Hand-over after Tuesday's visit. The customer is a specialist model-aircraft maker that sells through hobby dealers. They want a small first-person-view racing quadcopter with digital video, about 200 a year. It sits in the middle of the market: cost matters, but pilots will pay for one that survives a season.

**What it must take**
- 2.5-inch three-blade propellers, 64 mm across the tips, 1.5 mm bore.
- Two-cell 7.6 V, 380 mAh pack, 53 x 15.6 x 12.5 mm, 21 g. Thickness varies from 12.2 to 13.0 mm. It has an XT30 power plug and a three-way XH balance plug.
- The chosen video unit: 25.5 mm square hole pattern, M2, soft-mounted. Camera body 13.4 x 12.4 mm, with its own 5.8 GHz antenna.

**Targets**
- Under 100 g ready to fly.
- Fits a case tray 170 mm wide, 150 mm long and 45 mm deep with the pack out.
- 220 W at full throttle, and thrust at least five times the weight.
- 0.06 hours of hard flying on a pack.
- Camera fixed, looking up between 20 and 30 degrees.
- Survives a 20 g landing on any one corner. The pack must not shift in the same knock.
- Packs are changed in the field without tools, and neither plug may hang loose near the propellers.
- Propeller, camera and video antenna are replaceable with hand tools and no soldering.

It flies outdoors in dry weather, over grass and gravel.

**The maker**
A small workshop that also builds its own circuit boards. Their router has no extraction for carbon or glass dust, and their printers run rigid filaments only. One person assembles, so nothing should need a jig or a long cure. There is no money for moulds at this volume.

## Design

**Four discs round a camera**

The propellers are given, so the layout starts with four 64 mm discs in a 170 x 150 mm tray. The camera body is 13.4 mm wide. With a printed wall and some room round it, its housing comes to about 18 mm, and it has to sit at the height of the discs if the craft is to stay low.

I put the motors 88 mm apart across and 70 mm apart fore and aft. That leaves 24 mm between the left and right discs, so a housing 18.2 mm wide clears each by 2.9 mm. Front and rear discs pass 6 mm apart. The swept outline is 152 x 134 mm.

A square layout is the obvious rival. At the tray's limit it could be 86 mm each way, but that leaves 1.9 mm beside the housing, and each arm grows from 56.2 to 60.8 mm. A 70 mm square would be smaller still, but with 6 mm between the discs the camera housing no longer fits there.

**A 20 g landing on one corner**

I budget 67.8 g for the craft and 21.3 g for the pack with its plugs: 89.1 g. At 20 g that is 0.0891 x 9.81 x 20 = 17.5 N on one corner. Full thrust is only about 1.4 N a rotor, so the landing sizes the arms.

Carbon laminate would be my first choice, but this router can't take its dust, nor glass. I use woven phenolic laminate and give it thickness. The arm is 5.5 mm wide and 3 mm thick. Its weakest section is where the gusset into the body begins, 21.8 mm from the middle. The load can act at the outer edge of the guard's sole, 9 mm beyond the motor's axis, so the lever is about 43.5 mm. The stress is 17.5 x 43.5 / (5.5 x 3² / 6) = 92 MPa, against 130 to 150 MPa for the laminate. At 2.5 mm thick it would be 133 MPa, which is no margin.

The gussets open at 40 degrees with a 5 mm blend, so the section soon grows faster than the moment. Arms and body are one plate. Separate arms would be cheaper to replace, but each needs a clamped overlap and more screws at the point of greatest bending.

**Motors**

I estimate 22 g of thrust a rotor in hover at 13,000 rpm and 1.2 mN m, and 1.4 N at nearly 35,000 rpm and 8 mN m. The bought motor is a 1203 outrunner wound for 8,000 rpm/V, rated 4 mN m and 8 mN m peak, driving the propeller directly. At full throttle it needs 35,000 / 8,000 = 4.4 V of back-EMF plus 7.2 A x 0.4 ohm = 2.9 V, together 7.3 V. A full pack sags to 8.7 - 30 x 0.04 = 7.5 V, which leaves 0.2 V for the bridges and leads; their drop is still to be worked out. The same motor wound for 6,000 rpm/V would need 7.3 x 8 / 6 = 9.7 V.

The motor has two ball bearings, and a washer and clip take the upward thrust. The propeller is pressed on, with 0.01 mm of interference over 2.2 mm. If it takes 30 N to pull off, it slips at 30 x 0.75 = 22 mN m, well above 8.

**Boards, current and heat**

The flight board is ours, in FR4: 31 mm square, carrying processor, gyro, receiver and four 12 A speed controllers. It takes the video unit's hole pattern, and both boards stand on the same four screws, on silicone grommets. I turn them 45 degrees so that each edge faces an arm and the three motor leads run almost straight in. Two grommets and two boards make 9 mm, and the screws end 12 mm above the bottom plate. Plates 14 mm apart leave 2 mm over them.

Full throttle is 7.5 V x 29.6 A = 222 W. That is only 0.4 A inside the XT30's 30 A peak, too close for an estimate: if it measures higher, the board's software must cap it. It is also nearly twice the 15 A continuous rating, so full throttle is for bursts. Two 18 AWG leads run from the plug to a tab on the board, and a 220 uF capacitor lies low behind the camera. Coaxial leads serve camera and antennas, and a four-wire harness feeds the video unit.

**Holding a pack that varies by 0.8 mm**

A strap holds any pack, but alone would leave both plugs needing a home. So two printed loops round the top plate guide the pack, and the rear one also carries the XT30 and a pocket for the balance plug. The power plug stands upright on the left, its sleeve more than 5 mm above the propeller.

The printers run no soft filament, so the loops' spring has to come from shape. Each loop is 12.5 mm high inside and closes under the plate with a bowed strap 0.8 mm thick. A 13.0 mm pack lifts it 0.5 mm, which I estimate takes 3.6 N.

The knock asks for 0.0213 x 9.81 x 20 = 4.2 N. Loops 12.0 mm high inside would hold a 12.5 mm pack by themselves, with 2 x 2 x 3.6 x 0.35 = 5 N at a friction of 0.35. But the thinnest pack would slide at about 2 N, or 10 g, and the thickest would bring the strap close to the print's strength. So a hook-and-loop band 10 mm wide goes round pack and top plate, between the loops, and does the gripping. Pulled to 10 N, it presses the pack down on both sides, and friction under the pack alone holds 2 x 10 x 0.35 = 7 N at any thickness.

All eight printed fittings are PETG. Small crush ribs grip the camera, antenna and XT30, so nothing there is glued. The hood slips over the two front standoffs and holds the camera at 25 degrees, its lens 0.5 mm behind the rim. The tail mount slips over the rear pair. A guard closes round each arm's end, held by two of the motor's own screws. The plates are routed in one set-up each, and the standoffs are turned from 7075 bar.

**Putting it together**

1. Lock nuts, stack screws, standoffs and motors go on the bottom plate, then the guards.
2. The flight board goes on with its power leads and harness already soldered. The motor leads, capacitor and receiver antenna are soldered from above, before the video unit covers them.
3. Hood and tail mount slide down the standoffs with camera and antenna in them, and their leads plug in.
4. The loops are threaded aslant over the top plate's tail and turned upright into its notches. Four countersunk screws close the craft, and the XT30 is pushed into its sleeve. The band is passed under the top plate, where a drop of instant glue through each of the plate's two slots keeps it from getting lost, and the propellers go on last.

Every screw has the same 1.3 mm hexagon socket.

**Against the note**

- Mass under 100 g: met, 89.1 g by budget.
- Tray: met, 152 x 134 x 40.4 mm, the height being to the ridges over the balance plug.
- 220 W: not shown. 222 W by calculation, on a full pack only, to be tested; if it falls short, the winding must change. How hot a burst makes the flight board and the windings (7.2² x 0.4 = 21 W each) is not worked out, and must be before release.
- Thrust of five times the weight: 5.6 / 0.87 = 6.4 by estimate, to be tested.
- 0.06 hours: 0.38 Ah / 6 A = 0.063 h, but that empties the pack. With the usual fifth left in it, 0.051 h: missed, if hard flying averages 6 A. To be tested; above 5 A, the customer must be asked for a larger pack.
- Camera tilt: met, 25 degrees.
- Corner landing: 92 MPa in the arm against at least 130; to be tested with the guard on.
- Pack staying put at 20 g: 7 N of grip by estimate against 4.2 N, if the pilot pulls the band to 10 N; below 6 N the pack can slide. To be tested at 20 g with a 12.2 mm pack.
- Pack thickness: 12.2 to 13.0 mm goes in, to be tested. A 13.0 mm pack lifts the straps 0.5 mm, and I expect them to take a set beyond 0.6 mm. That is close, so they are to be checked for set with a 13.0 mm pack left in them.
- Tool-free pack change: met, with the band as one more move. Both plugs have a fixed place, but only ribs hold the XT30 in its sleeve, up to about 30 N by estimate. Whether it stays put when the pack is plugged and unplugged is to be tested; if not, the sleeve needs a stop behind it and a catch ahead of it.
- Repairs without soldering: met for propeller, camera and video antenna. A broken arm means stripping the craft for a new bottom plate.
- A season over grass and gravel: not shown. Repeated landings are to be tested, and the belly's cooling window needs a mesh against stones, removable because the USB adapter plugs in there.
- Cost: not costed; due before release.

Two points stay open. I expect an arm to ring at roughly 110 to 150 Hz, below the 217 Hz of hover, so the rotors pass through it as they spin up and when the throttle is cut in flight. If the gyro picks it up, the board's software must filter it out, as slightly stiffer arms would ring nearer to hover. And PETG guards protect the arms' ends from gravel but cushion little.

design.py (build123d, millimetres) builds the pieces and their assembly, and ends with product, the parts list, where each made piece names the folder of its shop programs. Its other words: bodies: what moves as one, the first standing still; joins: how the copies of a body hold; joints: a tree, each at 0 in the pose drawn; flexible: thin and springy; cables: drawn only; order: each copy with the way it comes from, and how far; show: about six seconds of the product at work; beside: lies by the product; in_place: wound, tied or threaded where it sits; yearly: how many are made in a year; spec: the ratings, loads, sizes and flows of such a product; turn: leaves its place by turning; drives: what moves each axis; balances: it walks, flies, swims or balances. Part 1 of 2:

FILE: design.py
"""KayouMini 2.5-inch FPV quadcopter with a digital video unit. The nose points to +y."""
from functools import cache
from math import atan2, cos, degrees, hypot, radians, sin, sqrt, tan

from build123d import *


# ---------------------------------------------------------------- frame
MOTOR_X, MOTOR_Y = 44, 35
ARM_L, ARM_ANGLE = hypot(MOTOR_X, MOTOR_Y), degrees(atan2(MOTOR_Y, MOTOR_X))
ARMS = {"front left": 180 - ARM_ANGLE, "front right": ARM_ANGLE, "rear right": -ARM_ANGLE, "rear left": 180 + ARM_ANGLE}
BELLY, BOTTOM_T = 2, 3  # underside of the bottom plate above the floor, and its thickness
DECK = BELLY + BOTTOM_T
STANDOFF_D, STANDOFF_L, STANDOFF_CHAMFER = 3.5, 14, 0.3
KNURL_FROM, STANDOFF_TAP, TAP_DRILL = 2, 6, 1.6  # plain length and thread depth at each end
ROOF, TOP_T = DECK + STANDOFF_L, 1.5
TOP = ROOF + TOP_T
M2, M2_PITCH, M2_CLEAR = 2, 0.4, 2.2
FRONT_POST, REAR_POST = (8, 18.3), (5.5, -28)
POSTS = [(side * x, y) for x, y in (FRONT_POST, REAR_POST) for side in (-1, 1)]
ARM_W, PAD_W, PAD_CORNER = 5.5, 13, 3
PAD_FLARE = (-11, -4.5)  # where the arm starts and ends widening, from the motor's axis
PAD_POINT = (4.6, 9)  # where the pad starts to narrow, and its point; under the bumper
ARM_BLEND, ROOT_BLEND = 7, 2
GUSSET_AT, GUSSET_L, GUSSET_ANGLE, GUSSET_BLEND = 20, 5, 40, 5
MOTOR_PCD, CLIP_RELIEF_D = 9, 4.5  # micro motor foot: 4 x M2 on a 9 mm circle
MOTOR_SCREW_L = 5  # its tip stays inside the motor's foot, clear of the winding
MOTOR_HOLES = [(MOTOR_PCD / 2 * cos(radians(a)), MOTOR_PCD / 2 * sin(radians(a))) for a in (45, -45, 135, -135)]
STACK_PITCH, STACK_Y = 25.5, -1  # "whoop" board pattern 25.5 x 25.5, turned by 45 degrees
STACK_R = STACK_PITCH / sqrt(2)
STACK = [(STACK_R, STACK_Y), (0, STACK_Y + STACK_R), (-STACK_R, STACK_Y), (0, STACK_Y - STACK_R)]
STACK_SCREW_L, POST_SCREW_L = 15, 6
NUT_AF, NUT_H = 4, 1.6  # ISO 4032
RECESS_AF, RECESS_R = 4.15, 0.55  # hexagon recesses for the lock nuts
BELLY_WINDOW, BELLY_WINDOW_R = 20, 4  # cooling window, through which the USB adapter plugs in
TAIL = [(8.5, -26.5), (8.3, -29.6), (5.8, -31.1), (0, -29.8)]  # right half, shared by both plates
NOSE = [(0, 27.5), (5.5, 27.5), (8.5, 21), (10.8, 19.5), (10.8, 10)]
FLANK = [(21.1, 0.8), (21.1, -2.8), (8.5, -15.6)]
TOP_HALF = 8.8
TOP_EARS = [(0, 21), (9.2, 21), (10.4, 19.6), (11.2, 16.4), (10.2, 13.6), (TOP_HALF, 11.5)]
TOP_SHOULDER = [(TOP_HALF, -12.8), (10, -15), (10, -18), (TOP_HALF, -19.5)]
CORNER_R = 1.1
SLOT_X, SLOT_Y, SLOT_L, SLOT_W = 6, -2, 18, 2.2
SINK_D, SUNK_L = 3.9, 6  # head and length of the countersunk screws
BUMPER_SCREW_Z = BELLY + MOTOR_SCREW_L - SUNK_L  # their tips end level with those of the inner motor screws
NOTCH_HALF, NOTCH_PLAY, NOTCH_R = 8, 0.1, 0.5  # each holder sits in two notches of the plate's edges

# ---------------------------------------------------------------- printed fittings: holders, bumpers, hood and tail mount
PLAY, LEDGE = 0.15, 0.3  # a side, wherever a print takes another piece; the ledge that prints without support
RIB_R, RIB_GRIP, RIB_LEAD_IN = 0.5, 0.05, 2  # crush ribs grip the camera, the antenna and the XT30, which slides at 30 N
PACK_L, PACK_W, PACK_H, PACK_R, PACK_END = 53, 15.6, 12.5, 2, 1.5
BAND_W, BAND_T, BAND_Y = 10, 1.2, -8  # the hook-and-loop band that grips the pack, between the holders; its rear face
HOLDER_W, HOLDER_H, HOLDER_WALL, HOLDER_UNDER = 5, PACK_H, 1.3, 2.4  # a pack up to 0.5 thicker lifts each loop against its bow
FRONT_HOLDER_Y, REAR_HOLDER_Y = 3, -24.8  # rear faces
HOLDER_IN, HOLDER_BELLY, HOLDER_LIP = 7.9, 8.7, 7.6  # half widths inside: at the strap, low down, and at the lips on the plate
HOLDER_FOOT, HOLDER_HEAD = 10.2, 9.1  # half widths outside
HOLDER_KNEE, HOLDER_BEVEL, HOLDER_R, HOLDER_BLEND, LIP_H = 2.2, 0.8, 0.4, 0.8, 0.4
BOW_T, BOW_HALF, HEEL_R = 0.8, 8.7, 0.7  # the loop's bowed strap under the plate and its two heels are its spring
NIB_H, NIB_SLOPE = 0.9, 30  # how far each leg reaches down into its notch, and slopes on to the heel
HOLDER_TURN, HOLDER_SHIFT = 40, (-0.6, 0, 0.7)  # the plate passes through a loop on the diagonal; in its notches the loop is turned upright, and its lip snaps over the edge
PACK_LEAD_IN, PLUG_LEAD_IN, LEAD_IN_ANGLE = 0.4, 0.3, 30  # on the rear faces
XT_W, XT_H, XT_L, XT_R, XT_PITCH, XT_PIN, XT_CUP = 5.2, 10.2, 10.5, 0.5, 5, 2, 2.5  # XT30U plug
XT_X, XT_Z, XT_BEVEL, XT_WALL = -11.8, 11.3, 1.2, 0.95  # its axis, from the middle of the top plate's face
XH_W, XH_T, XH_L, XH_PITCH = 8.2, 4.1, 7.5, 2.5  # JST XHP-3 balance plug: its body
XH_FLANGE, XH_KEY = (9.8, 5.7, 0.8), (0.9, 0.7)  # its flange, and each of its two keys
POCKET_X, POCKET_SILL, POCKET_WALL, POCKET_RIDGE, RIDGE_R, RIDGE_WALL = 2, 1.5, 1.2, 2.2, 0.9, 0.9
BUMPER = [(11.2, 0), (6.1, 7.9), (2.3, 7.9)]  # half outline at its waist, from the motor's axis along the arm
BUMPER_CORNERS = (2.1, 2.6, 2.1)
BUMPER_H, BUMPER_WAIST, BUMPER_CROWN, BUMPER_SLOPE = 5.9, 2.7, 2, 32  # a round bead, which slopes in to its sole
BUMPER_PLAY, BUMPER_MOUTH = 0.1, 12.6  # round the arm's end; its bore round the motor's foot
TAB_WALL = 0.9  # the motor's two outer screws clamp its tab under the arm
SLEEVE_D, SLEEVE_BORE = 6, STANDOFF_D + 2 * PLAY
HOOD_TILT, HOOD_AT = 25, (0, 25.1, 14.8)  # middle of the hood's rear face
HOOD_W, HOOD_H, HOOD_L, HOOD_BEVEL, HOOD_LEAD_IN = 18.2, 17, 18.2, 2.4, 0.6
CHEEK_BLEND = 4
CAMERA_W, CAMERA_H, CAMERA_L, CAMERA_BODY, LENS_D = 13.4, 12.4, 16.5, 8.5, 10  # 14 mm class camera
CAMERA_IN = 1.2  # its back, inside the hood's rear face
CAMERA_GAP, CAMERA_RIBS, SEAT_W = 0.3, 7, 10.2  # round its body; between the two ribs of a wall; the opening behind it
ANTENNA_TILT, ANTENNA_AT = 8, (0, -31, 14.6)  # its tip stays 1.4 under the pack's way
ANTENNA_D, ANTENNA_L, FERRULE_D, FERRULE_L, FERRULE_IN = 3.4, 20.5, 5.2, 3.6, 4
BOSS_D, BOSS_OUT, COAX_HOLE = 7.6, 0.5, 3.8  # the hole passes the lead's U.FL plug, 2.9 over its corners
KEEL_W = 4
WEB_T = 4.4
LIP_W, LIP_FLARE, LIP_L, LIP_BOW, LIP_T, LIP_R = 10.2, 0.4, 6.7, 0.7, 3, 0.8
# The receiver's chip antenna lies under the lip, past the plate's tail
AERIAL_W, AERIAL_L, AERIAL_T, AERIAL_Y, AERIAL_CHIP, AERIAL_LEAD = 5, 7, 0.6, -27.2, (3.2, 1.6, 1.3), 0.8
TAPE_AT, TAPE_W, TAPE_T, TAPE_RISE, TAPE_SPREAD = 22.2, 4.2, 0.25, 0.8, 0.35  # the leads begin to climb under it, and the arm to widen

# ---------------------------------------------------------------- motor 1203
MOTOR_H, BELL_D, SHAFT_D, SHAFT_OUT = 10, 15.2, 1.5, 4.7
BASE_D, BASE_T, TUBE_D = 12.2, 2.1, 5
BEARING_D, BEARING_W, BEARING_Z = 4, 2, (1.5, 5.3)  # 681X: 1.5 x 4 x 2
STATOR_D, STATOR_H, STATOR_Z, TEETH, TOOTH_W = 12, 3, 3.4, 9, 1.1
YOKE_D, SHOE_D, SLOT_GAP = 6.2, 11.1, 0.9
COIL_T, COIL_END = 0.5, 0.85
RING_T, RING_Z, RING_H = 0.5, 2.5, 4.8
MAGNETS, MAGNET_ARC, MAGNET_H, AIR_GAP = 12, 24, 3.5, 0.2
SEAT_D, PROP_SCREWS = 8, 5  # the propeller's seat, and its two M2 holes, 5 apart
WASHER_T, CLIP_T, GROOVE_D = 0.25, 0.3, 1.1
LEAD_D, LEAD_PITCH, LEAD_Z = 1.2, 1.25, 0.85
SHRINK_FROM, SHRINK_L = 6.3, 7.2
BELL_TURN = {"front left": -58, "front right": -27, "rear right": -107, "rear left": -94}

# ---------------------------------------------------------------- propeller 2520: 64 mm, 2 inch pitch
HUB_D, HUB_H, HUB_DRAFT, BLADES = 9.4, 5, 1, 3
HUB_PRESS, HUB_LAND = 0.01, 2.2  # a plain bore, tight over this length: 13 MPa round the hub, 30 N to pull off
HUB_RELIEF, HUB_EDGE = 1.7, 0.2
HUB_HOLE_D, HUB_HOLE_TURN = 2, -27
BLADE_CAMBER, BLADE_TAIL = 0.045, 0.15
BLADE = [  # radius; leading edge across and high; trailing edge across and high; thickness
    (3, 2.8, 4.2, -2.8, 0.7, 1.5),
    (6, 3.8, 4.3, -3.9, 0.6, 1.2),
    (9, 4.5, 4.4, -4.8, 0.5, 1),
    (12, 4.8, 4.4, -5, 0.5, 0.9),
    (16, 4.9, 4.3, -4.6, 0.7, 0.8),
    (20, 4.6, 4.0, -3.9, 1.0, 0.7),
    (24, 4, 3.6, -3.3, 1.3, 0.6),
    (27.5, 3.2, 3.2, -2.8, 1.5, 0.5),
    (30, 2.4, 2.9, -2.5, 1.7, 0.4),
    (31.2, 1.7, 2.7, -2.4, 1.7, 0.35),
    (31.9, 0.6, 2.5, -2.2, 1.8, 0.3)]
PROP_TURN = {"front left": 19, "front right": 148, "rear right": 74, "rear left": -9}
ANTICLOCKWISE, CLOCKWISE = ("front left", "rear right"), ("front right", "rear left")

# ---------------------------------------------------------------- boards; +X points to the front right arm, +Y to the front left
BOARD_W, BOARD_T, BOARD_HOLE = 31, 1, 3
BOARD_R = (BOARD_W - STACK_PITCH) / 2
GROMMET_D, GROMMET_FOOT, GROMMET_HEAD = 4.5, 2, 1.5
GROMMET_H = GROMMET_FOOT + BOARD_T + GROMMET_HEAD
FLIGHT_Z = DECK + GROMMET_FOOT
VIDEO_Z = FLIGHT_Z + GROMMET_H
PHASE_HOLE, PHASE_PITCH, PHASE_OUT = 0.95, 2.3, 14.3
PHASE_SHIFT = {"front left": -1.7, "front right": -0.9, "rear right": 1.8, "rear left": -1.8}
EDGE_TURN = {"front right": 0, "front left": 90, "rear left": 180, "rear right": 270}
SUPPLY_HOLE, SUPPLY_PADS = 2.2, [(-5.8, 17.3), (-9.2, 17.3)]  # plus, minus
TAB_X, TAB_W, TAB_OUT, TAB_R, TAB_ROOT = -7.5, 7.6, 19.4, 1.5, 2  # it stands beside the front left motor's leads
CAP_HOLE, CAP_PADS = 0.8, [(9.4, 14.3), (7.6, 14.3)]  # plus, minus
HARNESS_PADS = [(-5.2 - 1.3 * k, -14.2) for k in range(4)]  # supply, ground, data out, data in
AERIAL_PADS = [(2.7, -8.8), (0.9, -8.8)]  # core, screen
VIDEO_W, SHIELD_H = 30.5, 1.6
USB_W, USB_H, USB_L, USB_X = 8.9, 3.2, 7.3, 4.1  # USB-C receptacle
SOCKET_X, SOCKET_Y = 6.4, 2 - VIDEO_W / 2  # mouth of the harness socket under it
SOCKET_W, SOCKET_L, SOCKET_H, SOCKET_WALL, PLUG_OUT = 6.4, 3, 2, 0.3, 1
CAP_D, CAP_L, CAP_AT = 6.3, 8, (-3.1, 23.3)

# ---------------------------------------------------------------- pack
PACK_SEAM, SEAM_W, SEAM_DEPTH = 3.4, 0.6, 0.25  # the cover over the cells' tabs ends here
SHRINK_D, PACK_SHRINK_L, PLUG_SHRINK_L, POWER_D = 3, 14, 5.5, 2.4  # sleeves over the joints of the 18 AWG leads
PACK_AT, PACK_TURN = (13.6, -70), -3
PACK_PLUG_AT, PACK_PLUG_TURN = (-56, -64.6), 19
BALANCE_AT, BALANCE_TURN, BALANCE_ROLL = (-34.4, -76.6), 20, 60

ON_FLOOR = (Align.CENTER, Align.CENTER, Align.MIN)


def both_sides(half):
    """A right half outline, completed by its mirror image."""
    return half + [(-x, y) for x, y in reversed(half) if x]


def along_arm(half):
    """A half outline on one side of an arm's middle line, completed by its mirror image."""
    return half + [(u, -v) for u, v in reversed(half) if v]


def turned(point, angle):
    a = radians(angle)
    return point[0] * cos(a) - point[1] * sin(a), point[0] * sin(a) + point[1] * cos(a)


def polar(r, angle):
    return turned((r, 0), angle)


def motor_seat(arm):
    """On the deck, under a motor, with +x pointing outward along its arm."""
    return Location((*polar(ARM_L, ARMS[arm]), DECK), (0, 0, ARMS[arm]))


def rotor_seat(arm, turn, height=0):
    return Location((*polar(ARM_L, ARMS[arm]), DECK + height), (0, 0, turn))


def board_seat(z):
    return Location((0, STACK_Y, z), (0, 0, 45))


def phase_pads(arm):
    return [turned((PHASE_OUT, PHASE_SHIFT[arm] + k * PHASE_PITCH), EDGE_TURN[arm]) for k in (-1, 0, 1)]


def upright(y, z, x=0):
    """Stands a piece that is drawn flat across the craft: its y points up, its z to the tail."""
    return Location((x, y, z), (90, 0, 0))


def from_below(x, y, z):
    return Location((x, y, z), (180, 0, 0))


TAIL_SEAT = Location((0, REAR_POST[1], DECK))
HOOD_PLANE = Plane(HOOD_AT, x_dir=(-1, 0, 0), z_dir=(0, *polar(1, HOOD_TILT)))
ANTENNA_PLANE = Plane(ANTENNA_AT, x_dir=(1, 0, 0), z_dir=(0, *polar(1, 180 - ANTENNA_TILT)))


# ================================================================ plates and standoffs
@cache
def motor_pad():
    """The end of an arm, about the motor's axis."""
    half, neck = PAD_W / 2, ARM_W / 2
    with BuildSketch() as pad:
        Polygon(*along_arm([(PAD_POINT[1], 0), (PAD_POINT[0], half), (PAD_FLARE[1], half), (PAD_FLARE[0], neck), (-ARM_L, neck)]), align=None)
        for u, radius in zip(PAD_FLARE + PAD_POINT, (ARM_BLEND, ROOT_BLEND, PAD_CORNER, PAD_CORNER)):
            fillet([v for v in pad.vertices() if abs(v.X - u) < 0.01], radius)
    return pad.sketch


@cache
def arm_gusset():
    """The root of an arm, about the motor's axis."""
    neck, start = ARM_W / 2, GUSSET_AT - ARM_L
    with BuildSketch() as gusset:
        Polygon(*along_arm([(PAD_FLARE[0], neck), (start, neck), (start - GUSSET_L, neck + GUSSET_L * tan(radians(GUSSET_ANGLE)))]), align=None)
        fillet([v for v in gusset.vertices() if abs(v.X - start) < 0.01], GUSSET_BLEND)
    return gusset.sketch


@cache
def make_bottom_plate():
    with BuildSketch() as outline:
        Polygon(*both_sides(NOSE + FLANK + TAIL)[::-1], align=None)
        with Locations(*[rotor_seat(arm, ARMS[arm], -DECK) for arm in ARMS]):
            add([motor_pad(), arm_gusset()])
        blended = [v for arc in outline.edges().filter_by(GeomType.CIRCLE) for v in arc.vertices()]
        roots = [v for v in outline.vertices() if abs(v.X) < FLANK[0][0] + 1 and v not in blended]
        fillet(roots, CORNER_R)
    with BuildPart() as plate:
        extrude(outline.sketch, BOTTOM_T)
        with BuildSketch(Location((0, STACK_Y), 45)):
            RectangleRounded(BELLY_WINDOW, BELLY_WINDOW, BELLY_WINDOW_R)
        extrude(amount=BOTTOM_T, mode=Mode.SUBTRACT)
        with BuildSketch(Plane.XY.offset(BOTTOM_T)) as recesses:
            with Locations(*STACK):
                RegularPolygon(RECESS_AF / 2, 6, major_radius=False, rotation=30)
            fillet(recesses.vertices(), RECESS_R)
        extrude(amount=-NUT_H, mode=Mode.SUBTRACT)
        with Locations(*POSTS, *STACK):
            Hole(M2_CLEAR / 2)
        with Locations(*[rotor_seat(arm, ARMS[arm], -DECK) for arm in ARMS]):
            Hole(CLIP_RELIEF_D / 2)
            with Locations(*MOTOR_HOLES):
                Hole(M2_CLEAR / 2)
    return plate.part


@cache
def top_outline():
    with BuildSketch() as outline:
        Polygon(*both_sides(TOP_EARS + TOP_SHOULDER + [(TOP_HALF, TAIL[0][1])] + TAIL[1:])[::-1], align=None)
        fillet(outline.vertices(), CORNER_R)
    return outline.sketch


@cache
def holder_notches():
    deep = 2 * (TOP_HALF - NOTCH_HALF) + 2 * NOTCH_R
    with BuildSketch() as notches:
        with Locations(*[(side * (NOTCH_HALF + deep / 2), y + HOLDER_W / 2) for side in (-1, 1) for y in (FRONT_HOLDER_Y, REAR_HOLDER_Y)]):
            RectangleRounded(deep, HOLDER_W + 2 * NOTCH_PLAY, NOTCH_R)
    return notches.sketch


@cache
def make_top_plate():
    with BuildPart() as plate:
        with BuildSketch():
            add(top_outline())
            add(holder_notches(), mode=Mode.SUBTRACT)
            with Locations((-SLOT_X, SLOT_Y), (SLOT_X, SLOT_Y)):
                SlotOverall(SLOT_L, SLOT_W, rotation=90, mode=Mode.SUBTRACT)
        extrude(amount=TOP_T)
        with Locations(*[(x, y, TOP_T) for x, y in POSTS]):
            CounterSinkHole(M2_CLEAR / 2, SINK_D / 2, counter_sink_angle=90)
    return plate.part


@cache
def make_standoff():
    with BuildPart() as standoff:
        Cylinder(STANDOFF_D / 2, STANDOFF_L, align=ON_FLOOR)
        chamfer(standoff.edges().filter_by(GeomType.CIRCLE), STANDOFF_CHAMFER)
        Hole(TAP_DRILL / 2)
        with Locations((0, 0, 0), (0, 0, STANDOFF_L)):
            Hole(M2 / 2, STANDOFF_TAP)
    return standoff.part


# ================================================================ printed fittings
PACK_WINDOW = [(HOLDER_BELLY, HOLDER_KNEE), (HOLDER_IN, HOLDER_H - HOLDER_WALL), (HOLDER_IN - HOLDER_WALL, HOLDER_H)]  # right half
POCKET_W, POCKET_H, POCKET_FLOOR = XH_W + 2 * PLAY, XH_T - RIB_GRIP, HOLDER_H + POCKET_SILL
RIB_IN = RIB_R - RIB_GRIP  # from the face that a rib grips to the rib's axis


def bow(foot, crown):
    """The segment of a circle between the feet of a holder's bow and its crown."""
    with BuildSketch() as segment:
        with BuildLine():
            ThreePointArc((-BOW_HALF, foot), (0, crown), (BOW_HALF, foot))
            Line((BOW_HALF, foot), (-BOW_HALF, foot))
        make_face()
    return segment.sketch


@cache
def holder_loop():
    """Outside and inside of a pack holder; y = 0 is the top plate's upper face."""
    low, crown, edge, heel = -TOP_T - HOLDER_UNDER, -TOP_T, NOTCH_HALF + NOTCH_PLAY, HOLDER_FOOT - BOW_T
    with BuildSketch() as outside:
        Polygon(*both_sides([(HOLDER_FOOT - HOLDER_BEVEL, low), (HOLDER_FOOT, low + HOLDER_BEVEL), (HOLDER_FOOT, 1),
                             (HOLDER_HEAD, HOLDER_H), (HOLDER_HEAD - HOLDER_WALL, HOLDER_H + HOLDER_WALL)]), align=None)
        add(bow(low, crown - BOW_T), mode=Mode.SUBTRACT)
    with BuildSketch() as inside:
        Polygon(*both_sides([(heel, low + BOW_T), (heel, -NIB_H - (heel - edge) * tan(radians(NIB_SLOPE))), (edge, -NIB_H), (edge, 0),
                             (HOLDER_LIP, 0), (HOLDER_LIP, LIP_H), *PACK_WINDOW]), align=None)
        fillet([v for v in inside.vertices() if v.Y > LIP_H + 0.01], HOLDER_R)
        fillet([v for v in inside.vertices() if abs(v.X) > heel - 0.01], HEEL_R)
        add(bow(low + BOW_T, crown), mode=Mode.SUBTRACT)
    return outside.sketch, inside.sketch


@cache
def pack_window():
    with BuildSketch() as window:
        Polygon(*both_sides(PACK_WINDOW), align=None)
        fillet(window.vertices(), HOLDER_R)
    return window.sketch


@cache
def plug_window():
    with BuildSketch() as window:
        with Locations((POCKET_X, POCKET_FLOOR + POCKET_H / 2)):
            RectangleRounded(POCKET_W, POCKET_H, HOLDER_R)
    return window.sketch


def lead_in(window, wide):
    """What a chamfer round a window takes from a holder's rear face."""
    with BuildPart() as funnel:
        with BuildSketch(Plane.XY.offset(HOLDER_W - wide / tan(radians(LEAD_IN_ANGLE)))):
            add(window)
        with BuildSketch(Plane.XY.offset(HOLDER_W)):
            add(window)
            offset(amount=wide)
        loft(ruled=True)
    return funnel.part


@cache
def xt30_section(more=0.0):
    """The keyed section of an XT30 plug: square at the plus pole, bevelled at the minus pole."""
    w, h, bevel = XT_W / 2 + more, XT_H / 2 + more, XT_BEVEL + 0.6 * more
    with BuildSketch() as section:
        Polygon(*both_sides([(w - bevel, -h), (w, bevel - h), (w, h)]), align=None)
        fillet(section.vertices(), XT_R + max(more, 0))
    return section.sketch


@cache
def make_front_holder():
    outside, inside = holder_loop()
    with BuildPart() as holder:
        extrude(outside, HOLDER_W)
        extrude(inside, HOLDER_W, mode=Mode.SUBTRACT)
        add(lead_in(pack_window(), PACK_LEAD_IN), mode=Mode.SUBTRACT)
    return holder.part


@cache
def make_rear_holder():
    outside, inside = holder_loop()
    ridges = [(POCKET_X + side * POCKET_RIDGE, POCKET_FLOOR + POCKET_H) for side in (-1, 1)]
    strap, sleeve, eaves = HOLDER_H + HOLDER_WALL, XT_Z - XT_H / 2 - PLAY - XT_WALL, POCKET_FLOOR + POCKET_H + POCKET_WALL
    left, right = (POCKET_X + side * (POCKET_W / 2 + POCKET_WALL) for side in (-1, 1))
    with BuildPart() as holder:
        with BuildSketch() as outline:
            add(outside)
            with Locations((XT_X, XT_Z)):  # sleeve for the power plug
                add(xt30_section(PLAY + XT_WALL))
            Polygon((XT_X, sleeve), (0, sleeve), (0, strap), (XT_X, strap), align=None)
            Polygon((left, HOLDER_H), (right, HOLDER_H), (right, eaves), (left, eaves), align=None)  # pocket for the balance plug
            with Locations(*ridges):  # ridges over the plug's two keys
                Circle(RIDGE_R + RIDGE_WALL)
            fillet([v for v in outline.vertices() if abs(v.Y - strap) < 0.01 and v.X < 0 or abs(v.Y - sleeve) < 0.01 and v.X > XT_X], HOLDER_BLEND)
            fillet([v for v in outline.vertices() if abs(v.Y - eaves) < 0.01 and abs(v.X - POCKET_X) > POCKET_W / 2 + 1], HOLDER_R)
            add(inside, mode=Mode.SUBTRACT)
            with Locations((XT_X, XT_Z)):
                add(xt30_section(PLAY), mode=Mode.SUBTRACT)
                with GridLocations(XT_W + 2 * RIB_IN, XT_PITCH, 2, 2):  # ribs on its sides and ends
                    Circle(RIB_R)
                with GridLocations(1, XT_H + 2 * RIB_IN, 1, 2):
                    Circle(RIB_R)
            add(plug_window(), mode=Mode.SUBTRACT)
            with Locations(*ridges):
                Circle(RIDGE_R, mode=Mode.SUBTRACT)
        extrude(amount=HOLDER_W)
        add([lead_in(pack_window(), PACK_LEAD_IN), lead_in(plug_window(), PLUG_LEAD_IN)], mode=Mode.SUBTRACT)
    return holder.part


@cache
def make_bumper():
    """A round bead that slips over the arm's point; two of the motor's screws hold it from below."""
    roof, sink = DECK + BUMPER_PLAY, SINK_D / 2 + PLAY
    with BuildPart() as bumper:
        with BuildSketch(Plane.XY.offset(BUMPER_WAIST)) as waist:
            Polygon(*along_arm(BUMPER), align=None)
            for (u, _), radius in zip(BUMPER, BUMPER_CORNERS):
                fillet([v for v in waist.vertices() if abs(v.X - u) < 0.01], radius)
        extrude(amount=BUMPER_H - BUMPER_WAIST)
        extrude(waist.sketch, -BUMPER_WAIST, taper=BUMPER_SLOPE)
        fillet(bumper.faces().sort_by(Axis.Z)[-1].edges(), BUMPER_CROWN)
        fillet([e for e in bumper.edges() if abs(e.center().Z - BUMPER_WAIST) < 0.01], BUMPER_CROWN)
        with BuildSketch():  # tab under the arm
            with Locations((MOTOR_HOLES[0][0], 0)):
                SlotCenterToCenter(2 * MOTOR_HOLES[0][1], 2 * (sink + TAB_WALL), rotation=90)
        extrude(amount=BELLY)
        with BuildSketch(Plane.XY.offset(BELLY)) as groove:  # for the arm's end
            add(motor_pad())
            Rectangle(4 * ARM_L, PAD_W, align=(Align.MAX, Align.CENTER), mode=Mode.SUBTRACT)
            offset(amount=BUMPER_PLAY)
        extrude(amount=roof - BELLY, mode=Mode.SUBTRACT)
        with BuildSketch(Plane.XY.offset(roof)):  # its lip: a ledge on the plate, and a slope that prints without support
            add(groove.sketch_local)
            offset(amount=-LEDGE)
        extrude(amount=BUMPER_H - roof, taper=45, mode=Mode.SUBTRACT)
        with Locations((0, 0, BELLY)):
            Cylinder(BUMPER_MOUTH / 2, BUMPER_H, align=ON_FLOOR, mode=Mode.SUBTRACT)
        with Locations(*[from_below(u, v, BUMPER_SCREW_Z - PLAY) for u, v in MOTOR_HOLES[:2]]):
            CounterSinkHole(M2 / 2 + 2 * PLAY, sink, BELLY - BUMPER_SCREW_Z + PLAY, counter_sink_angle=90)
    return bumper.part


@cache
def octagon(w, h, bevel):
    with BuildSketch() as shape:
        Rectangle(w, h)
        chamfer(shape.vertices(), bevel)
    return shape.sketch


@cache
def camera_section(more=0.0):
    with BuildSketch() as section:
        RectangleRounded(CAMERA_W + 2 * more, CAMERA_H + 2 * more, 1 + more)
    return section.sketch


@cache
def make_hood():
    """z runs along the camera's axis from the tube's rear face."""
    x, y = FRONT_POST
    side, between, craft = HOOD_W / 2, 2 * x - SLEEVE_D, Location(HOOD_PLANE).inverse()
    deck, middle = Plane(craft * Pos(0, 0, DECK)), Plane(craft * Location(Plane.YZ))
    low, high = (HOOD_PLANE.from_local_coords((0, v, 0)) for v in (HOOD_BEVEL - HOOD_H / 2, (ROOF - HOOD_AT[2]) / cos(radians(HOOD_TILT))))
    seat, grip = CAMERA_IN * (1 + 2 * CAMERA_GAP / (CAMERA_W - SEAT_W)), CAMERA_IN + CAMERA_BODY
    rib = turned_part([(0, seat + RIB_R), (RIB_R, seat + 2 * RIB_R), (RIB_R, grip), (0, grip + RIB_LEAD_IN)])
    with BuildPart() as hood:
        with BuildSketch(middle):  # cheeks, from the camera's tube back to the standoffs
            Polygon((y, DECK), (y + CHEEK_BLEND, DECK), (low.Y, low.Z), (high.Y, ROOF), (y, ROOF), align=None)
        extrude(amount=side, both=True)
        with BuildSketch(deck):  # sleeves
            with Locations((x, y)):
                Circle(SLEEVE_D / 2)
                Polygon((0, 0), polar(SLEEVE_D / 2, 35), (side - x, CHEEK_BLEND), (0, CHEEK_BLEND), align=None)
                Circle(SLEEVE_BORE / 2, mode=Mode.SUBTRACT)
            mirror(about=Plane.YZ)
        extrude(amount=STANDOFF_L)
        with BuildSketch(deck):  # open between the cheeks, for the camera's lead
            with Locations((0, y)):
                Rectangle(between, 2 * HOOD_L)
            with Locations((-x, y), (x, y)):
                Circle(SLEEVE_BORE / 2)
        extrude(amount=STANDOFF_L, mode=Mode.SUBTRACT)
        extrude(octagon(HOOD_W, HOOD_H, HOOD_BEVEL), HOOD_L)
        with BuildSketch(Plane.XY.offset(HOOD_L)):  # the camera goes in from the front
            add(camera_section(CAMERA_GAP))
        extrude(amount=seat - HOOD_L, mode=Mode.SUBTRACT)
        chamfer(hood.faces().sort_by(Axis.Z)[-1].inner_wires()[0].edges(), HOOD_LEAD_IN)
        with BuildSketch(Plane.XY.offset(seat)):  # slopes that stop the camera's back
            add(camera_section(CAMERA_GAP))
        with BuildSketch():
            RectangleRounded(SEAT_W, CAMERA_H + 2 * PLAY, 1.2)
        loft(mode=Mode.SUBTRACT)
        with GridLocations(CAMERA_W + 2 * RIB_IN, CAMERA_RIBS, 2, 2):  # two ribs on each wall grip its body
            add(rib)
        with GridLocations(CAMERA_RIBS, CAMERA_H + 2 * RIB_IN, 2, 2):
            add(rib)
    return hood.part


@cache
def make_tail_mount():
    """The origin lies on the deck, between the rear standoffs."""
    sleeves = [(-REAR_POST[0], 0), (REAR_POST[0], 0)]
    mouth = Plane(TAIL_SEAT.inverse() * Location(ANTENNA_PLANE.offset(BOSS_OUT)))
    end, chin = LIP_W / 2 + LIP_FLARE, mouth.origin - Vector(0, *polar(BOSS_D / 2, 90 - ANTENNA_TILT))
    with BuildPart() as mount:
        with BuildSketch():
            with Locations(*sleeves):
                Circle(SLEEVE_D / 2)
            Rectangle(2 * REAR_POST[0], WEB_T)
        extrude(amount=STANDOFF_L)
        with BuildSketch() as lip:  # lip over the receiver's antenna
            with BuildLine():
                Polyline((-end, -LIP_L), (-LIP_W / 2, 0), (LIP_W / 2, 0), (end, -LIP_L))
                ThreePointArc((end, -LIP_L), (0, -LIP_L - LIP_BOW), (-end, -LIP_L))
            make_face()
            fillet(lip.vertices().group_by(Axis.Y)[0], LIP_R)
        extrude(amount=LIP_T)
        with BuildSketch(mouth):  # boss for the video antenna
            Circle(BOSS_D / 2)
        extrude(amount=-FERRULE_IN)
        with BuildSketch(Plane.YZ):  # keel, on which the boss prints
            Polygon((0, chin.Z + chin.Y), (0, chin.Z + 1), (chin.Y + 0.2, chin.Z + 1), (chin.Y, chin.Z), align=None)
        extrude(amount=KEEL_W / 2, both=True)
        with BuildSketch(mouth):
            Circle(FERRULE_D / 2 + PLAY)
            with PolarLocations(FERRULE_D / 2 + RIB_IN, 6):  # the antenna is pushed in between six ribs, and can be pulled out
                Circle(RIB_R, mode=Mode.SUBTRACT)
        extrude(amount=-BOSS_OUT - FERRULE_IN, mode=Mode.SUBTRACT)
        with Locations(mouth):
            CounterSinkHole(COAX_HOLE / 2, FERRULE_D / 2 + 0.4, depth=12, counter_sink_angle=90)
        with Locations((0, AERIAL_Y - AERIAL_L / 2 - REAR_POST[1], 0)):  # room for the chip antenna, open below
            Box(AERIAL_W + 2 * PLAY, AERIAL_L + 2 * PLAY, AERIAL_T + PLAY, align=ON_FLOOR, mode=Mode.SUBTRACT)
        with Locations((0, AERIAL_Y - AERIAL_L - PLAY - REAR_POST[1], 0)):  # and for its chip and lead
            Box(AERIAL_CHIP[0] + 2 * PLAY, 2 * AERIAL_L, AERIAL_T + AERIAL_CHIP[2] + PLAY, align=(Align.CENTER, Align.MIN, Align.MIN), mode=Mode.SUBTRACT)
        with Locations(*[from_below(x, y, 0) for x, y in sleeves]):
            CounterSinkHole(SLEEVE_BORE / 2, SLEEVE_BORE / 2 + 0.2, counter_sink_angle=90)
    return mount.part


@cache
def make_arm_tape():
    leads, high = LEAD_PITCH + LEAD_D / 2 + 0.15, LEAD_Z + LEAD_D / 2 + 0.15
    with BuildPart() as tape:
        for more, mode in ((TAPE_T, Mode.ADD), (0, Mode.SUBTRACT)):
            for x, half, rise in ((TAPE_W / 2, ARM_W / 2, 0), (-TAPE_W / 2, ARM_W / 2 + TAPE_SPREAD, TAPE_RISE)):
                with BuildSketch(Plane.YZ.offset(x)):
                    Polygon(*both_sides([(half + more, -BOTTOM_T - more), (half + more, 0.1 + more / 4),
                                         (leads + rise / 2 + more * 0.6, high + rise + more)]), align=None)
            loft(ruled=True, mode=mode)
    return tape.part


def band_section(more=0.0):
    """Round the top plate and a pack on it; y = 0 is the plate's upper face."""
    with BuildSketch() as section:
        Polygon(*both_sides([(TOP_HALF + more, -TOP_T - more), (TOP_HALF + more, 0), (PACK_W / 2 + more, PACK_H + more)]), align=None)
        fillet(section.vertices().group_by(Axis.Y)[-1], PACK_R + more)
    return section.sketch


@cache
def make_pack_band():
    """Drawn as it closes round a pack, without its overlap."""
    with BuildPart() as band:
        extrude(band_section(BAND_T), BAND_W)
        extrude(band_section(), BAND_W, mode=Mode.SUBTRACT)
    return band.part


# ================================================================ propellers
CHORD_SHARES = (0, 0.03, 0.12, 0.3, 0.5, 0.75, 1)


def aerofoil(row):
    """Points of a blade's section, from the trailing edge over the back, round the nose and along the face."""
    _, lead_y, lead_z, trail_y, trail_z, thick = row
    nose, chord = Vector(lead_y, lead_z), Vector(trail_y - lead_y, trail_z - lead_z)
    up = Vector(chord.Y, -chord.X).normalized()

    def point(share, side):
        camber = 4 * BLADE_CAMBER * chord.length * share * (1 - share)
        half = (2.6 * thick * sqrt(share) * (1 - share) + BLADE_TAIL * share) / 2
        return nose + chord * share + up * (camber + side * half)

    return [point(share, 1) for share in CHORD_SHARES[::-1]] + [point(share, -1) for share in CHORD_SHARES[1:]]


@cache
def blade():
    spacing = [-sqrt(share) for share in CHORD_SHARES[::-1]] + [sqrt(share) for share in CHORD_SHARES[1:]]
    with BuildPart() as lofted:
        for row in BLADE:
            points = aerofoil(row)
            with BuildSketch(Plane.YZ.offset(row[0])):
                with BuildLine():
                    add(Edge.make_spline(points, parameters=spacing))
                    Line(points[-1], points[0])
                make_face()
        loft()
    return lofted.part


@cache
def make_propeller_ccw():
    end = HUB_D / 2 - tan(radians(HUB_DRAFT)) * HUB_H / 2
    bore, land = (SHAFT_D - HUB_PRESS) / 2, SHAFT_OUT - HUB_EDGE - HUB_LAND
    with BuildPart() as propeller:
        add(turned_part([(HUB_RELIEF / 2 + HUB_EDGE, 0), (end, 0), (HUB_D / 2, HUB_H / 2), (end, HUB_H - HUB_EDGE), (end - HUB_EDGE, HUB_H), (bore, HUB_H),
                         (bore, land), (HUB_RELIEF / 2, land - 2 * HUB_EDGE), (HUB_RELIEF / 2, HUB_EDGE)]))
        with PolarLocations(0, BLADES):
            add(blade())
        with PolarLocations(PROP_SCREWS / 2, 2, HUB_HOLE_TURN):
            Hole(HUB_HOLE_D / 2)
    return propeller.part


@cache
def make_propeller_cw():
    with BuildPart() as propeller:
        add(make_propeller_ccw())
        mirror(about=Plane.XZ, mode=Mode.REPLACE)
    return propeller.part


# ================================================================ motor; z = 0 is its foot
def turned_part(profile):
    """A solid of revolution about z, from (radius, height) corners."""
    with BuildPart() as part:
        with BuildSketch(Plane.XZ):
            with BuildLine():
                Polyline(*profile, close=True)
            make_face()
        revolve(axis=Axis.Z)
    return part.part


def ring(bore, outside, low, high):
    return turned_part([(bore / 2, low), (outside / 2, low), (outside / 2, high), (bore / 2, high)])


@cache
def make_motor_base():
    seat, tube, (lower, upper) = BEARING_D / 2, TUBE_D / 2, BEARING_Z
    with BuildPart() as base:
        add(turned_part([(seat + 0.2, 0), (BASE_D / 2, 0), (BASE_D / 2, BASE_T - 0.3), (BASE_D / 2 - 0.3, BASE_T), (tube + 0.3, BASE_T),
                         (tube + 0.3, STATOR_Z), (tube, STATOR_Z), (tube, upper + BEARING_W), (seat, upper + BEARING_W), (seat, upper),
                         (seat - 0.3, upper), (seat - 0.3, lower + BEARING_W), (seat, lower + BEARING_W), (seat, lower), (seat + 0.2, lower - 0.2)]))
        with Locations(*MOTOR_HOLES):
            Hole(M2 / 2)
        with PolarLocations(BASE_D / 2 - 0.4, 3, -90, 270):  # cooling scallops
            Hole(1.7)
        with Locations((-BASE_D / 2, 0, 0)):  # the leads leave here
            Box(5.6, 3 * LEAD_PITCH + 0.2, 2 * BASE_T + 0.2, mode=Mode.SUBTRACT)
    return base.part


@cache
def make_stator():
    with BuildPart() as stator:
        with BuildSketch(Plane.XY.offset(STATOR_Z)):
            Circle(STATOR_D / 2)
            Circle(SHOE_D / 2, mode=Mode.SUBTRACT)
            with PolarLocations(STATOR_D / 2, TEETH, 180 / TEETH):
                Rectangle(2, SLOT_GAP, mode=Mode.SUBTRACT)
            with PolarLocations((YOKE_D + SHOE_D) / 4, TEETH):
                Rectangle((SHOE_D - YOKE_D) / 2 + 0.4, TOOTH_W)
            Circle(YOKE_D / 2)
            Circle(TUBE_D / 2, mode=Mode.SUBTRACT)
        extrude(amount=STATOR_H)
    return stator.part


@cache
def make_winding():
    inner, outer = YOKE_D / 2 + 0.1, SHOE_D / 2 - 0.2
    with BuildPart() as coil:
        with BuildSketch(Plane.YZ.offset(inner)):
            with Locations((0, STATOR_Z + STATOR_H / 2)):
                RectangleRounded(TOOTH_W + 2 * COIL_T, STATOR_H + 2 * COIL_END, 0.9)
                Rectangle(TOOTH_W, STATOR_H, mode=Mode.SUBTRACT)
        extrude(amount=outer - inner)
    with BuildPart() as winding:
        with PolarLocations(0, TEETH):
            add(coil.part)
        add(ring(2 * inner + 0.4, 2 * inner + 1.6, STATOR_Z - COIL_END - 0.2, STATOR_Z - COIL_END + 0.3))  # wires from coil to coil
    return winding.part


@cache
def make_bearing_outer():
    r, w = BEARING_D / 2, BEARING_W
    return turned_part([(r - 0.4, 0), (r, 0), (r, w), (r - 0.4, w), (r - 0.4, w - 0.15), (1.13, w - 0.15), (1.13, 0.15), (r - 0.4, 0.15)])


@cache
def make_bearing_inner():
    return ring(SHAFT_D, 2.2, 0, BEARING_W)


@cache
def make_shaft():
    r, groove, top = SHAFT_D / 2, BEARING_Z[0] - WASHER_T, MOTOR_H + SHAFT_OUT
    return turned_part([(0, 0.6), (r, 0.6), (r, groove - CLIP_T), (GROOVE_D / 2, groove - CLIP_T), (GROOVE_D / 2, groove), (r, groove),
                        (r, top - 0.2), (r - 0.2, top), (0, top)])


@cache
def make_thrust_washer():
    return ring(SHAFT_D, 2.6, BEARING_Z[0] - WASHER_T, BEARING_Z[0])


@cache
def make_shaft_clip():
    high = BEARING_Z[0] - WASHER_T
    with BuildPart() as clip:
        add(ring(GROOVE_D, 3, high - CLIP_T, high))
        with Locations((1, 0, high)):
            Box(2, 0.9, 1, mode=Mode.SUBTRACT)
    return clip.part


@cache
def make_flux_ring():
    return ring(BELL_D - 2 * RING_T, BELL_D, RING_Z, RING_Z + RING_H)


@cache
def make_magnet():
    with BuildPart() as magnet:
        with BuildSketch(Plane.XZ):
            with Locations((STATOR_D / 2 + AIR_GAP, STATOR_Z + STATOR_H / 2)):
                Rectangle(BELL_D / 2 - RING_T - STATOR_D / 2 - AIR_GAP, MAGNET_H, align=(Align.MIN, Align.CENTER))
        revolve(axis=Axis.Z, revolution_arc=MAGNET_ARC)
    return magnet.part


def bell_window(z, inner, inner_arc, outer, outer_arc):
    with BuildSketch(Plane.XY.offset(z)) as window:
        with BuildLine():
            ThreePointArc(polar(outer, -outer_arc), (outer, 0), polar(outer, outer_arc))
            Line(polar(outer, outer_arc), polar(inner, inner_arc))
            ThreePointArc(polar(inner, inner_arc), (inner, 0), polar(inner, -inner_arc))
            Line(polar(inner, -inner_arc), polar(outer, -outer_arc))
        make_face()
    return window.sketch


@cache
def make_bell():
    r, rim, spigot = BELL_D / 2, RING_Z + RING_H, BELL_D / 2 - RING_T
    with BuildPart() as bell:
        add(turned_part([(SHAFT_D / 2, rim), (1.05, rim), (1.7, rim + 0.5), (3.5, rim + 0.5), (3.9, rim + 0.8), (spigot - 0.4, rim - 0.1),
                         (spigot - 0.4, rim - 0.5), (spigot, rim - 0.5), (spigot, rim), (r, rim), (r, rim + 0.3), (r - 0.3, rim + 0.6),
                         (SEAT_D / 2, MOTOR_H - 0.8), (SEAT_D / 2, MOTOR_H), (SHAFT_D / 2, MOTOR_H)]))
        large = loft([bell_window(rim - 0.2, 4.8, 28, 6.5, 24), bell_window(MOTOR_H - 0.7, 4.05, 44, 8.2, 38)], mode=Mode.PRIVATE)
        small = loft([bell_window(rim - 0.2, 6, 2, 6.6, 8), bell_window(MOTOR_H - 0.7, 4.4, 4, 8.2, 36)], mode=Mode.PRIVATE)
        with PolarLocations(0, 3):
            add(small, mode=Mode.SUBTRACT)
        with PolarLocations(0, 3, 60):
            add(large, mode=Mode.SUBTRACT)
        with PolarLocations(PROP_SCREWS / 2, 2):
            Hole(M2 / 2)
    return bell.part


@cache
def make_lead_sleeve():
    with BuildPart() as sleeve:
        with BuildSketch(Plane.YZ.offset(-SHRINK_FROM)):
            with Locations((0, LEAD_Z)):
                SlotCenterToCenter(2 * LEAD_PITCH, 2 * LEAD_Z)
                SlotCenterToCenter(2 * LEAD_PITCH, LEAD_D + 0.1, mode=Mode.SUBTRACT)
        extrude(amount=-SHRINK_L)
    return sleeve.part


# ================================================================ boards, video and supply
@cache
def make_flight_board():
    with BuildPart() as board:
        with BuildSketch() as outline:
            RectangleRounded(BOARD_W, BOARD_W, BOARD_R)
            with Locations((TAB_X, TAB_OUT / 2)):  # tab for the power leads
                Rectangle(TAB_W, TAB_OUT)
            fillet(outline.vertices().group_by(Axis.Y)[-1], TAB_R)
            for side, radius in ((1, TAB_ROOT), (-1, CORNER_R)):
                fillet(outline.vertices().sort_by_distance((TAB_X + side * TAB_W / 2, BOARD_W / 2))[0], radius)
        extrude(amount=BOARD_T)
        with GridLocations(STACK_PITCH, STACK_PITCH, 2, 2):
            Hole(BOARD_HOLE / 2)
        with Locations(*[pad for arm in ARMS for pad in phase_pads(arm)]):
            Hole(PHASE_HOLE / 2)
        with Locations(*SUPPLY_PADS):
            Hole(SUPPLY_HOLE / 2)
        with Locations(*CAP_PADS):
            Hole(CAP_HOLE / 2)
    return board.part


@cache
def make_harness_plug():
    """y = 0 is the socket's mouth."""
    with BuildPart() as plug:
        with BuildSketch(Plane.XZ) as section:
            Rectangle(SOCKET_W - 2 * SOCKET_WALL, SOCKET_H - 2 * SOCKET_WALL)
            chamfer(section.vertices().group_by(Axis.Y)[0], 0.4)  # key
        extrude(amount=SOCKET_WALL - SOCKET_L)
        with BuildSketch(Plane.XZ):
            Rectangle(SOCKET_W, SOCKET_H - SOCKET_WALL)
        extrude(amount=PLUG_OUT)
    return plug.part


@cache
def make_video_unit():
    with BuildPart() as unit:
        with BuildSketch():
            RectangleRounded(VIDEO_W, VIDEO_W, (VIDEO_W - STACK_PITCH) / 2)
            with GridLocations(STACK_PITCH, STACK_PITCH, 2, 2):
                Circle(BOARD_HOLE / 2, mode=Mode.SUBTRACT)
        extrude(amount=BOARD_T)
        with BuildSketch(Plane.XY.offset(BOARD_T)):  # upper shield
            Polygon((7, -3), (7, 14.5), (-9.8, 14.5), (-9.8, 9.8), (-14, 9.8), (-14, -3), align=None)
        extrude(amount=SHIELD_H)
        with Locations((10.8, -7.5, BOARD_T), (11, -2, BOARD_T), (11, 3.5, BOARD_T)):  # converters beside the shield
            Box(2.5, 3, 1, align=ON_FLOOR)
        with Locations((11, 3.5, BOARD_T + 1)):  # binding button
            Cylinder(1, 0.5, align=ON_FLOOR)
        with Locations((9.6, -11.6, BOARD_T)):  # small parts beside the USB socket
            with GridLocations(1, 1.1, 1, 3):
                Box(1, 0.5, 0.5, align=ON_FLOOR)
        with Locations((13.9, 0, BOARD_T)):
            with GridLocations(1, 1.2, 1, 12):
                Box(1, 0.5, 0.5, align=ON_FLOOR)
        with Locations((-9.5, -6, BOARD_T)):  # U.FL antenna plug
            Cylinder(1.1, 1.9, align=ON_FLOOR)
        with Locations((-5, 4.5, BOARD_T + SHIELD_H)):  # camera plug
            Box(3, 7, 1.6, align=ON_FLOOR)
        with BuildSketch():  # lower shield
            add(octagon(22, 22, 3))
        extrude(amount=-SHIELD_H)
        with Locations((SOCKET_X, SOCKET_Y, -SOCKET_H / 2)):
            Box(SOCKET_W, SOCKET_L, SOCKET_H, align=(Align.CENTER, Align.MIN, Align.CENTER))
            add(make_harness_plug(), mode=Mode.SUBTRACT)
    return unit.part

@cache
def make_usb_socket():
    with BuildPart() as socket:
        with BuildSketch(Plane.XZ):
            SlotOverall(USB_W, USB_H)
        extrude(amount=-USB_L)
        with BuildSketch(Plane.XZ):
            SlotOverall(USB_W - 0.6, USB_H - 0.6)
            Rectangle(6.7, 0.7, mode=Mode.SUBTRACT)
        extrude(amount=-USB_L + 1, mode=Mode.SUBTRACT)
        with BuildSketch(Plane.XY.offset(USB_H / 2)):  # two lanced springs
            with GridLocations(3.6, 1, 2, 1), Locations((0, 2.8)):
                Trapezoid(1.6, 2.2, 82)
                with Locations((0, -0.25)):
                    Trapezoid(0.9, 1.9, 84, mode=Mode.SUBTRACT)
            with Locations((0, USB_L - 2)):  # stop for the plug
                SlotOverall(1.4, 0.5)
            with Locations((0, USB_L)):  # notch in the shell's back edge
                Rectangle(2.6, 1.6)
        extrude(amount=-0.4, mode=Mode.SUBTRACT)
    return socket.part


@cache
def make_camera():
    with BuildPart() as camera:
        extrude(camera_section(), CAMERA_BODY)
        with Locations((0, 0, CAMERA_BODY)):
            Cylinder(LENS_D / 2 - 1, 4, align=ON_FLOOR)
        with Locations((0, 0, CAMERA_BODY + 4)):
            Cylinder(LENS_D / 2, CAMERA_L - CAMERA_BODY - 4, align=ON_FLOOR)
        with Locations((0, 0, CAMERA_L)):
            Hole(3.5, 0.8)
        with BuildSketch(Plane.XZ):  # front glass
            with BuildLine():
                Polyline((0, CAMERA_L), (0, CAMERA_L - 1), (3.2, CAMERA_L - 1), (3.2, CAMERA_L - 0.7))
                RadiusArc((3.2, CAMERA_L - 0.7), (0, CAMERA_L), -7.7)
            make_face()
        revolve(axis=Axis.Z)
    return camera.part


@cache
def make_antenna():
    thick, thin = FERRULE_D / 2, ANTENNA_D / 2
    with BuildPart() as antenna:
        with BuildSketch(Plane.XZ):
            with BuildLine():
                Polyline((thick, FERRULE_L), (thick, 0.3 - FERRULE_IN), (thick - 0.3, -FERRULE_IN), (0, -FERRULE_IN), (0, ANTENNA_L - 1),
                         (thin - 0.4, ANTENNA_L - 1), (thin - 0.4, ANTENNA_L), (thin, ANTENNA_L), (thin, FERRULE_L + 3))
                Spline((thin, FERRULE_L + 3), (thick, FERRULE_L), tangents=((0, -1), (0, -1)))
            make_face()
        revolve(axis=Axis.Z)
    return antenna.part


@cache
def make_aerial():
    """y = 0 is the end that its lead leaves."""
    with BuildPart() as aerial:
        Box(AERIAL_W, AERIAL_L, AERIAL_T, align=(Align.CENTER, Align.MAX, Align.MIN))
        with Locations((0, 0.2 - AERIAL_L, AERIAL_T)):
            Box(*AERIAL_CHIP, align=(Align.CENTER, Align.MIN, Align.MIN))
    return aerial.part


@cache
def make_power_plug():
    """XT30U, male; z = 0 is the face that the leads leave."""
    with BuildPart() as plug:
        extrude(xt30_section(), XT_L)
        chamfer(plug.faces().sort_by(Axis.Z)[-1].edges(), 0.2)
        with BuildSketch(Plane.XY.offset(0.8)):  # finger grip
            add(xt30_section(0.1))
            add(xt30_section(-0.2), mode=Mode.SUBTRACT)
        extrude(amount=2.4, mode=Mode.SUBTRACT)
        with BuildSketch(Plane.XY.offset(XT_L)):
            add(xt30_section(-0.45))
        extrude(amount=-6.3, mode=Mode.SUBTRACT)
        with GridLocations(1, XT_PITCH, 1, 2):
            Hole(XT_PIN / 2)
    return plug.part


@cache
def make_plug_pin():
    r = XT_PIN / 2
    with BuildPart() as pin:
        add(turned_part([(0, -XT_CUP), (POWER_D / 2, -XT_CUP), (POWER_D / 2, 0), (r, 0), (r, XT_L - 1.7), (r - 0.4, XT_L - 1.2), (0, XT_L - 1.2)]))
        with Locations((0, 0, XT_L - 2)):
            Box(0.3, XT_PIN, 4, mode=Mode.SUBTRACT)
    return pin.part


def shrink_sleeve(length):
    """Over a solder cup, which stands at z = 0, and on along its lead."""
    lead, r = POWER_D / 2, SHRINK_D / 2
    return turned_part([(lead, 0), (r + 0.15, 0), (r + 0.15, XT_CUP + 0.5), (r, XT_CUP + 1.5), (r, length), (lead, length)])


@cache
def make_pin_sleeve():
    return shrink_sleeve(PLUG_SHRINK_L)


@cache
def make_plus_sleeve():
    return shrink_sleeve(PACK_SHRINK_L)


@cache
def make_minus_sleeve():
    return shrink_sleeve(PACK_SHRINK_L)


@cache
def make_capacitor():
    with BuildPart() as can:
        Cylinder(CAP_D / 2, CAP_L, align=ON_FLOOR)
        fillet(can.edges().filter_by(GeomType.CIRCLE), 0.5)
    return can.part


@cache
def make_pack():
    with BuildPart() as pack:
        Box(PACK_L, PACK_W, PACK_H, align=ON_FLOOR)
        fillet(pack.edges().filter_by(Axis.X), PACK_R)
        fillet([e for face in pack.faces().filter_by(Axis.X) for e in face.edges()], PACK_END)
        with BuildSketch(Plane.YZ.offset(PACK_SEAM - PACK_L / 2)):
            with Locations((0, PACK_H / 2)):
                Rectangle(PACK_W + 1, PACK_H + 1)
                RectangleRounded(PACK_W - 2 * SEAM_DEPTH, PACK_H - 2 * SEAM_DEPTH, PACK_R, mode=Mode.SUBTRACT)
        extrude(amount=SEAM_W, mode=Mode.SUBTRACT)
    return pack.part


@cache
def make_pack_plug():
    """XT30U, female, lying flat; x = 0 is the face that the leads leave."""
    with BuildPart() as plug:
        with Locations((-2, 0, XT_W / 2)):
            Box(4, XT_H - 0.6, XT_W - 0.6)
        with Locations((-0.4, 0, XT_W / 2), (-3.6, 0, XT_W / 2)):
            Box(0.8, XT_H, XT_W)
        with BuildSketch(Plane.YZ.offset(-4)):
            with Locations((0, XT_W / 2)):
                Rectangle(XT_PITCH, 2)
                with Locations((-XT_PITCH / 2, 0)):
                    Circle(2.05)
                with Locations((XT_PITCH / 2, 0)):
                    RectangleRounded(4.1, 4.1, 1)
        extrude(amount=-6)
        with Locations(*[Location((-10, k * XT_PITCH / 2, XT_W / 2), (0, -90, 0)) for k in (-1, 1)]):
            Hole(XT_PIN / 2, 5.5)
    return plug.part


@cache
def make_balance_plug():
    """x = 0 is the face that the leads leave."""
    with BuildPart() as plug:
        with Locations((-XH_L / 2, 0, 0)):
            Box(XH_L, XH_W, XH_T)
        chamfer(plug.faces().sort_by(Axis.X)[0].edges(), 0.3)
        with Locations((0, 0, -XH_T / 2)):
            Box(XH_FLANGE[2], *XH_FLANGE[:2], align=(Align.MAX, Align.CENTER, Align.MIN))
        with Locations(*[(0, side * POCKET_RIDGE, XH_T / 2) for side in (-1, 1)]):
            Box(XH_L - 0.3, *XH_KEY, align=(Align.MAX, Align.CENTER, Align.MIN))
        with Locations((-XH_L + 2.5, 0, XH_T / 2)):  # window over the middle contact's barb
            Box(3, 1.4, 1.2, mode=Mode.SUBTRACT)
        with Locations(*[(-XH_L, k * XH_PITCH, 0) for k in (-1, 0, 1)]):
            Box(8, 1, 1, mode=Mode.SUBTRACT)
    return plug.part


# ================================================================ fasteners
@cache
def make_button_screw(length):
    with BuildPart() as screw:
        with BuildSketch(Plane.XZ):
            with BuildLine():
                Polyline((0.9, 1.3), (0, 1.3), (0, -length), (0.8, -length), (1, 0.2 - length), (1, 0), (1.75, 0), (1.75, 0.35))
                RadiusArc((1.75, 0.35), (0.9, 1.3), -1.9)
            make_face()
        revolve(axis=Axis.Z)
        with BuildSketch(Plane.XY.offset(1.3)):
            RegularPolygon(0.65, 6, major_radius=False)
        extrude(amount=-0.9, mode=Mode.SUBTRACT)
    return screw.part


@cache
def make_sunk_screw(length):
    r = SINK_D / 2
    with BuildPart() as screw:
        add(turned_part([(0, -length), (0.8, -length), (1, 0.2 - length), (1, 1 - r), (r - 0.05, -0.05), (r - 0.05, 0), (0, 0)]))
        with BuildSketch():
            RegularPolygon(0.65, 6, major_radius=False)
        extrude(amount=-0.9, mode=Mode.SUBTRACT)
    return screw.part


@cache
def make_nut():
    flat, corner = NUT_AF / 2, NUT_AF / sqrt(3)
    with BuildPart() as nut:
        with BuildSketch():
            RegularPolygon(flat, 6, major_radius=False, rotation=30)
        extrude(amount=NUT_H)
        add(turned_part([(M2 / 2, 0), (flat, 0), (corner + 0.01, 0.25), (corner + 0.01, NUT_H - 0.25), (flat, NUT_H), (M2 / 2, NUT_H)]), mode=Mode.INTERSECT)
    return nut.part


@cache
def make_grommet():
    r, neck, upper = GROMMET_D / 2, BOARD_HOLE / 2, GROMMET_FOOT + BOARD_T
    return turned_part([(M2 / 2 + 0.02, 0), (r - 0.3, 0), (r, 0.3), (r, GROMMET_FOOT), (neck, GROMMET_FOOT), (neck, upper), (r, upper),
                        (r, GROMMET_H - 0.3), (r - 0.3, GROMMET_H), (M2 / 2 + 0.02, GROMMET_H)])


XT_SEAT = upright(REAR_HOLDER_Y - 0.2 + XT_L, TOP + XT_Z, XT_X)
PACK_SEAT = Location((*PACK_AT, 0), (0, 0, PACK_TURN))
PACK_PLUG_SEAT = Location((*PACK_PLUG_AT, 0), (0, 0, PACK_PLUG_TURN))
BALANCE_Z = turned((XH_FLANGE[0] / 2, XH_T / 2), BALANCE_ROLL)[1]
BALANCE_SEAT = Location((*BALANCE_AT, BALANCE_Z), (0, 0, BALANCE_TURN)) * Rot(BALANCE_ROLL, 0, 0)
BELLS = [rotor_seat(arm, BELL_TURN[arm]) for arm in ARMS]
SEATS = [motor_seat(arm) for arm in ARMS]

if __name__ == "__main__":
    assembly = Compound(children=[
        Location((0, 0, BELLY)) * make_bottom_plate(),  # Bottom plate-1
        Location((0, 0, ROOF)) * make_top_plate(),  # Top plate-1
        *[Location((x, y, DECK)) * make_standoff() for x, y in POSTS],  # Standoff
        Location(HOOD_PLANE) * make_hood(),  # Camera hood-1
        TAIL_SEAT * make_tail_mount(),  # Tail mount-1
        upright(FRONT_HOLDER_Y + HOLDER_W, TOP) * make_front_holder(),  # Front holder-1
        upright(REAR_HOLDER_Y + HOLDER_W, TOP) * make_rear_holder(),  # Rear holder-1
        *[seat * Pos(0, 0, -DECK) * make_bumper() for seat in SEATS],  # Bumper
        *[seat * Pos(TAPE_AT - ARM_L, 0, 0) * make_arm_tape() for seat in SEATS],  # Arm tape
        upright(BAND_Y + BAND_W, TOP) * make_pack_band(),  # Pack band-1
        *[rotor_seat(arm, PROP_TURN[arm], MOTOR_H) * make_propeller_ccw() for arm in ANTICLOCKWISE],  # Propeller CCW
        *[rotor_seat(arm, PROP_TURN[arm], MOTOR_H) * make_propeller_cw() for arm in CLOCKWISE],  # Propeller CW
        *[seat * make_motor_base() for seat in SEATS],  # Motor base
        *[seat * make_stator() for seat in SEATS],  # Motor stator
        *[seat * make_winding() for seat in SEATS],  # Motor winding
        *[seat * make_lead_sleeve() for seat in SEATS],  # Lead sleeve
        *[seat * Pos(0, 0, z) * make_bearing_outer() for seat in SEATS for z in BEARING_Z],  # Bearing outer ring
        *[seat * Pos(0, 0, z) * make_bearing_inner() for seat in BELLS for z in BEARING_Z],  # Bearing inner ring
        *[seat * make_shaft() for seat in BELLS],  # Motor shaft
        *[seat * make_bell() for seat in BELLS],  # Motor bell
        *[seat * make_flux_ring() for seat in BELLS],  # Flux ring
        *[seat * Rot(0, 0, k * 360 / MAGNETS) * make_magnet() for seat in BELLS for k in range(MAGNETS)],  # Magnet
        *[seat * make_thrust_washer() for seat in BELLS],  # Thrust washer
        *[seat * make_shaft_clip() for seat in BELLS],  # Shaft clip
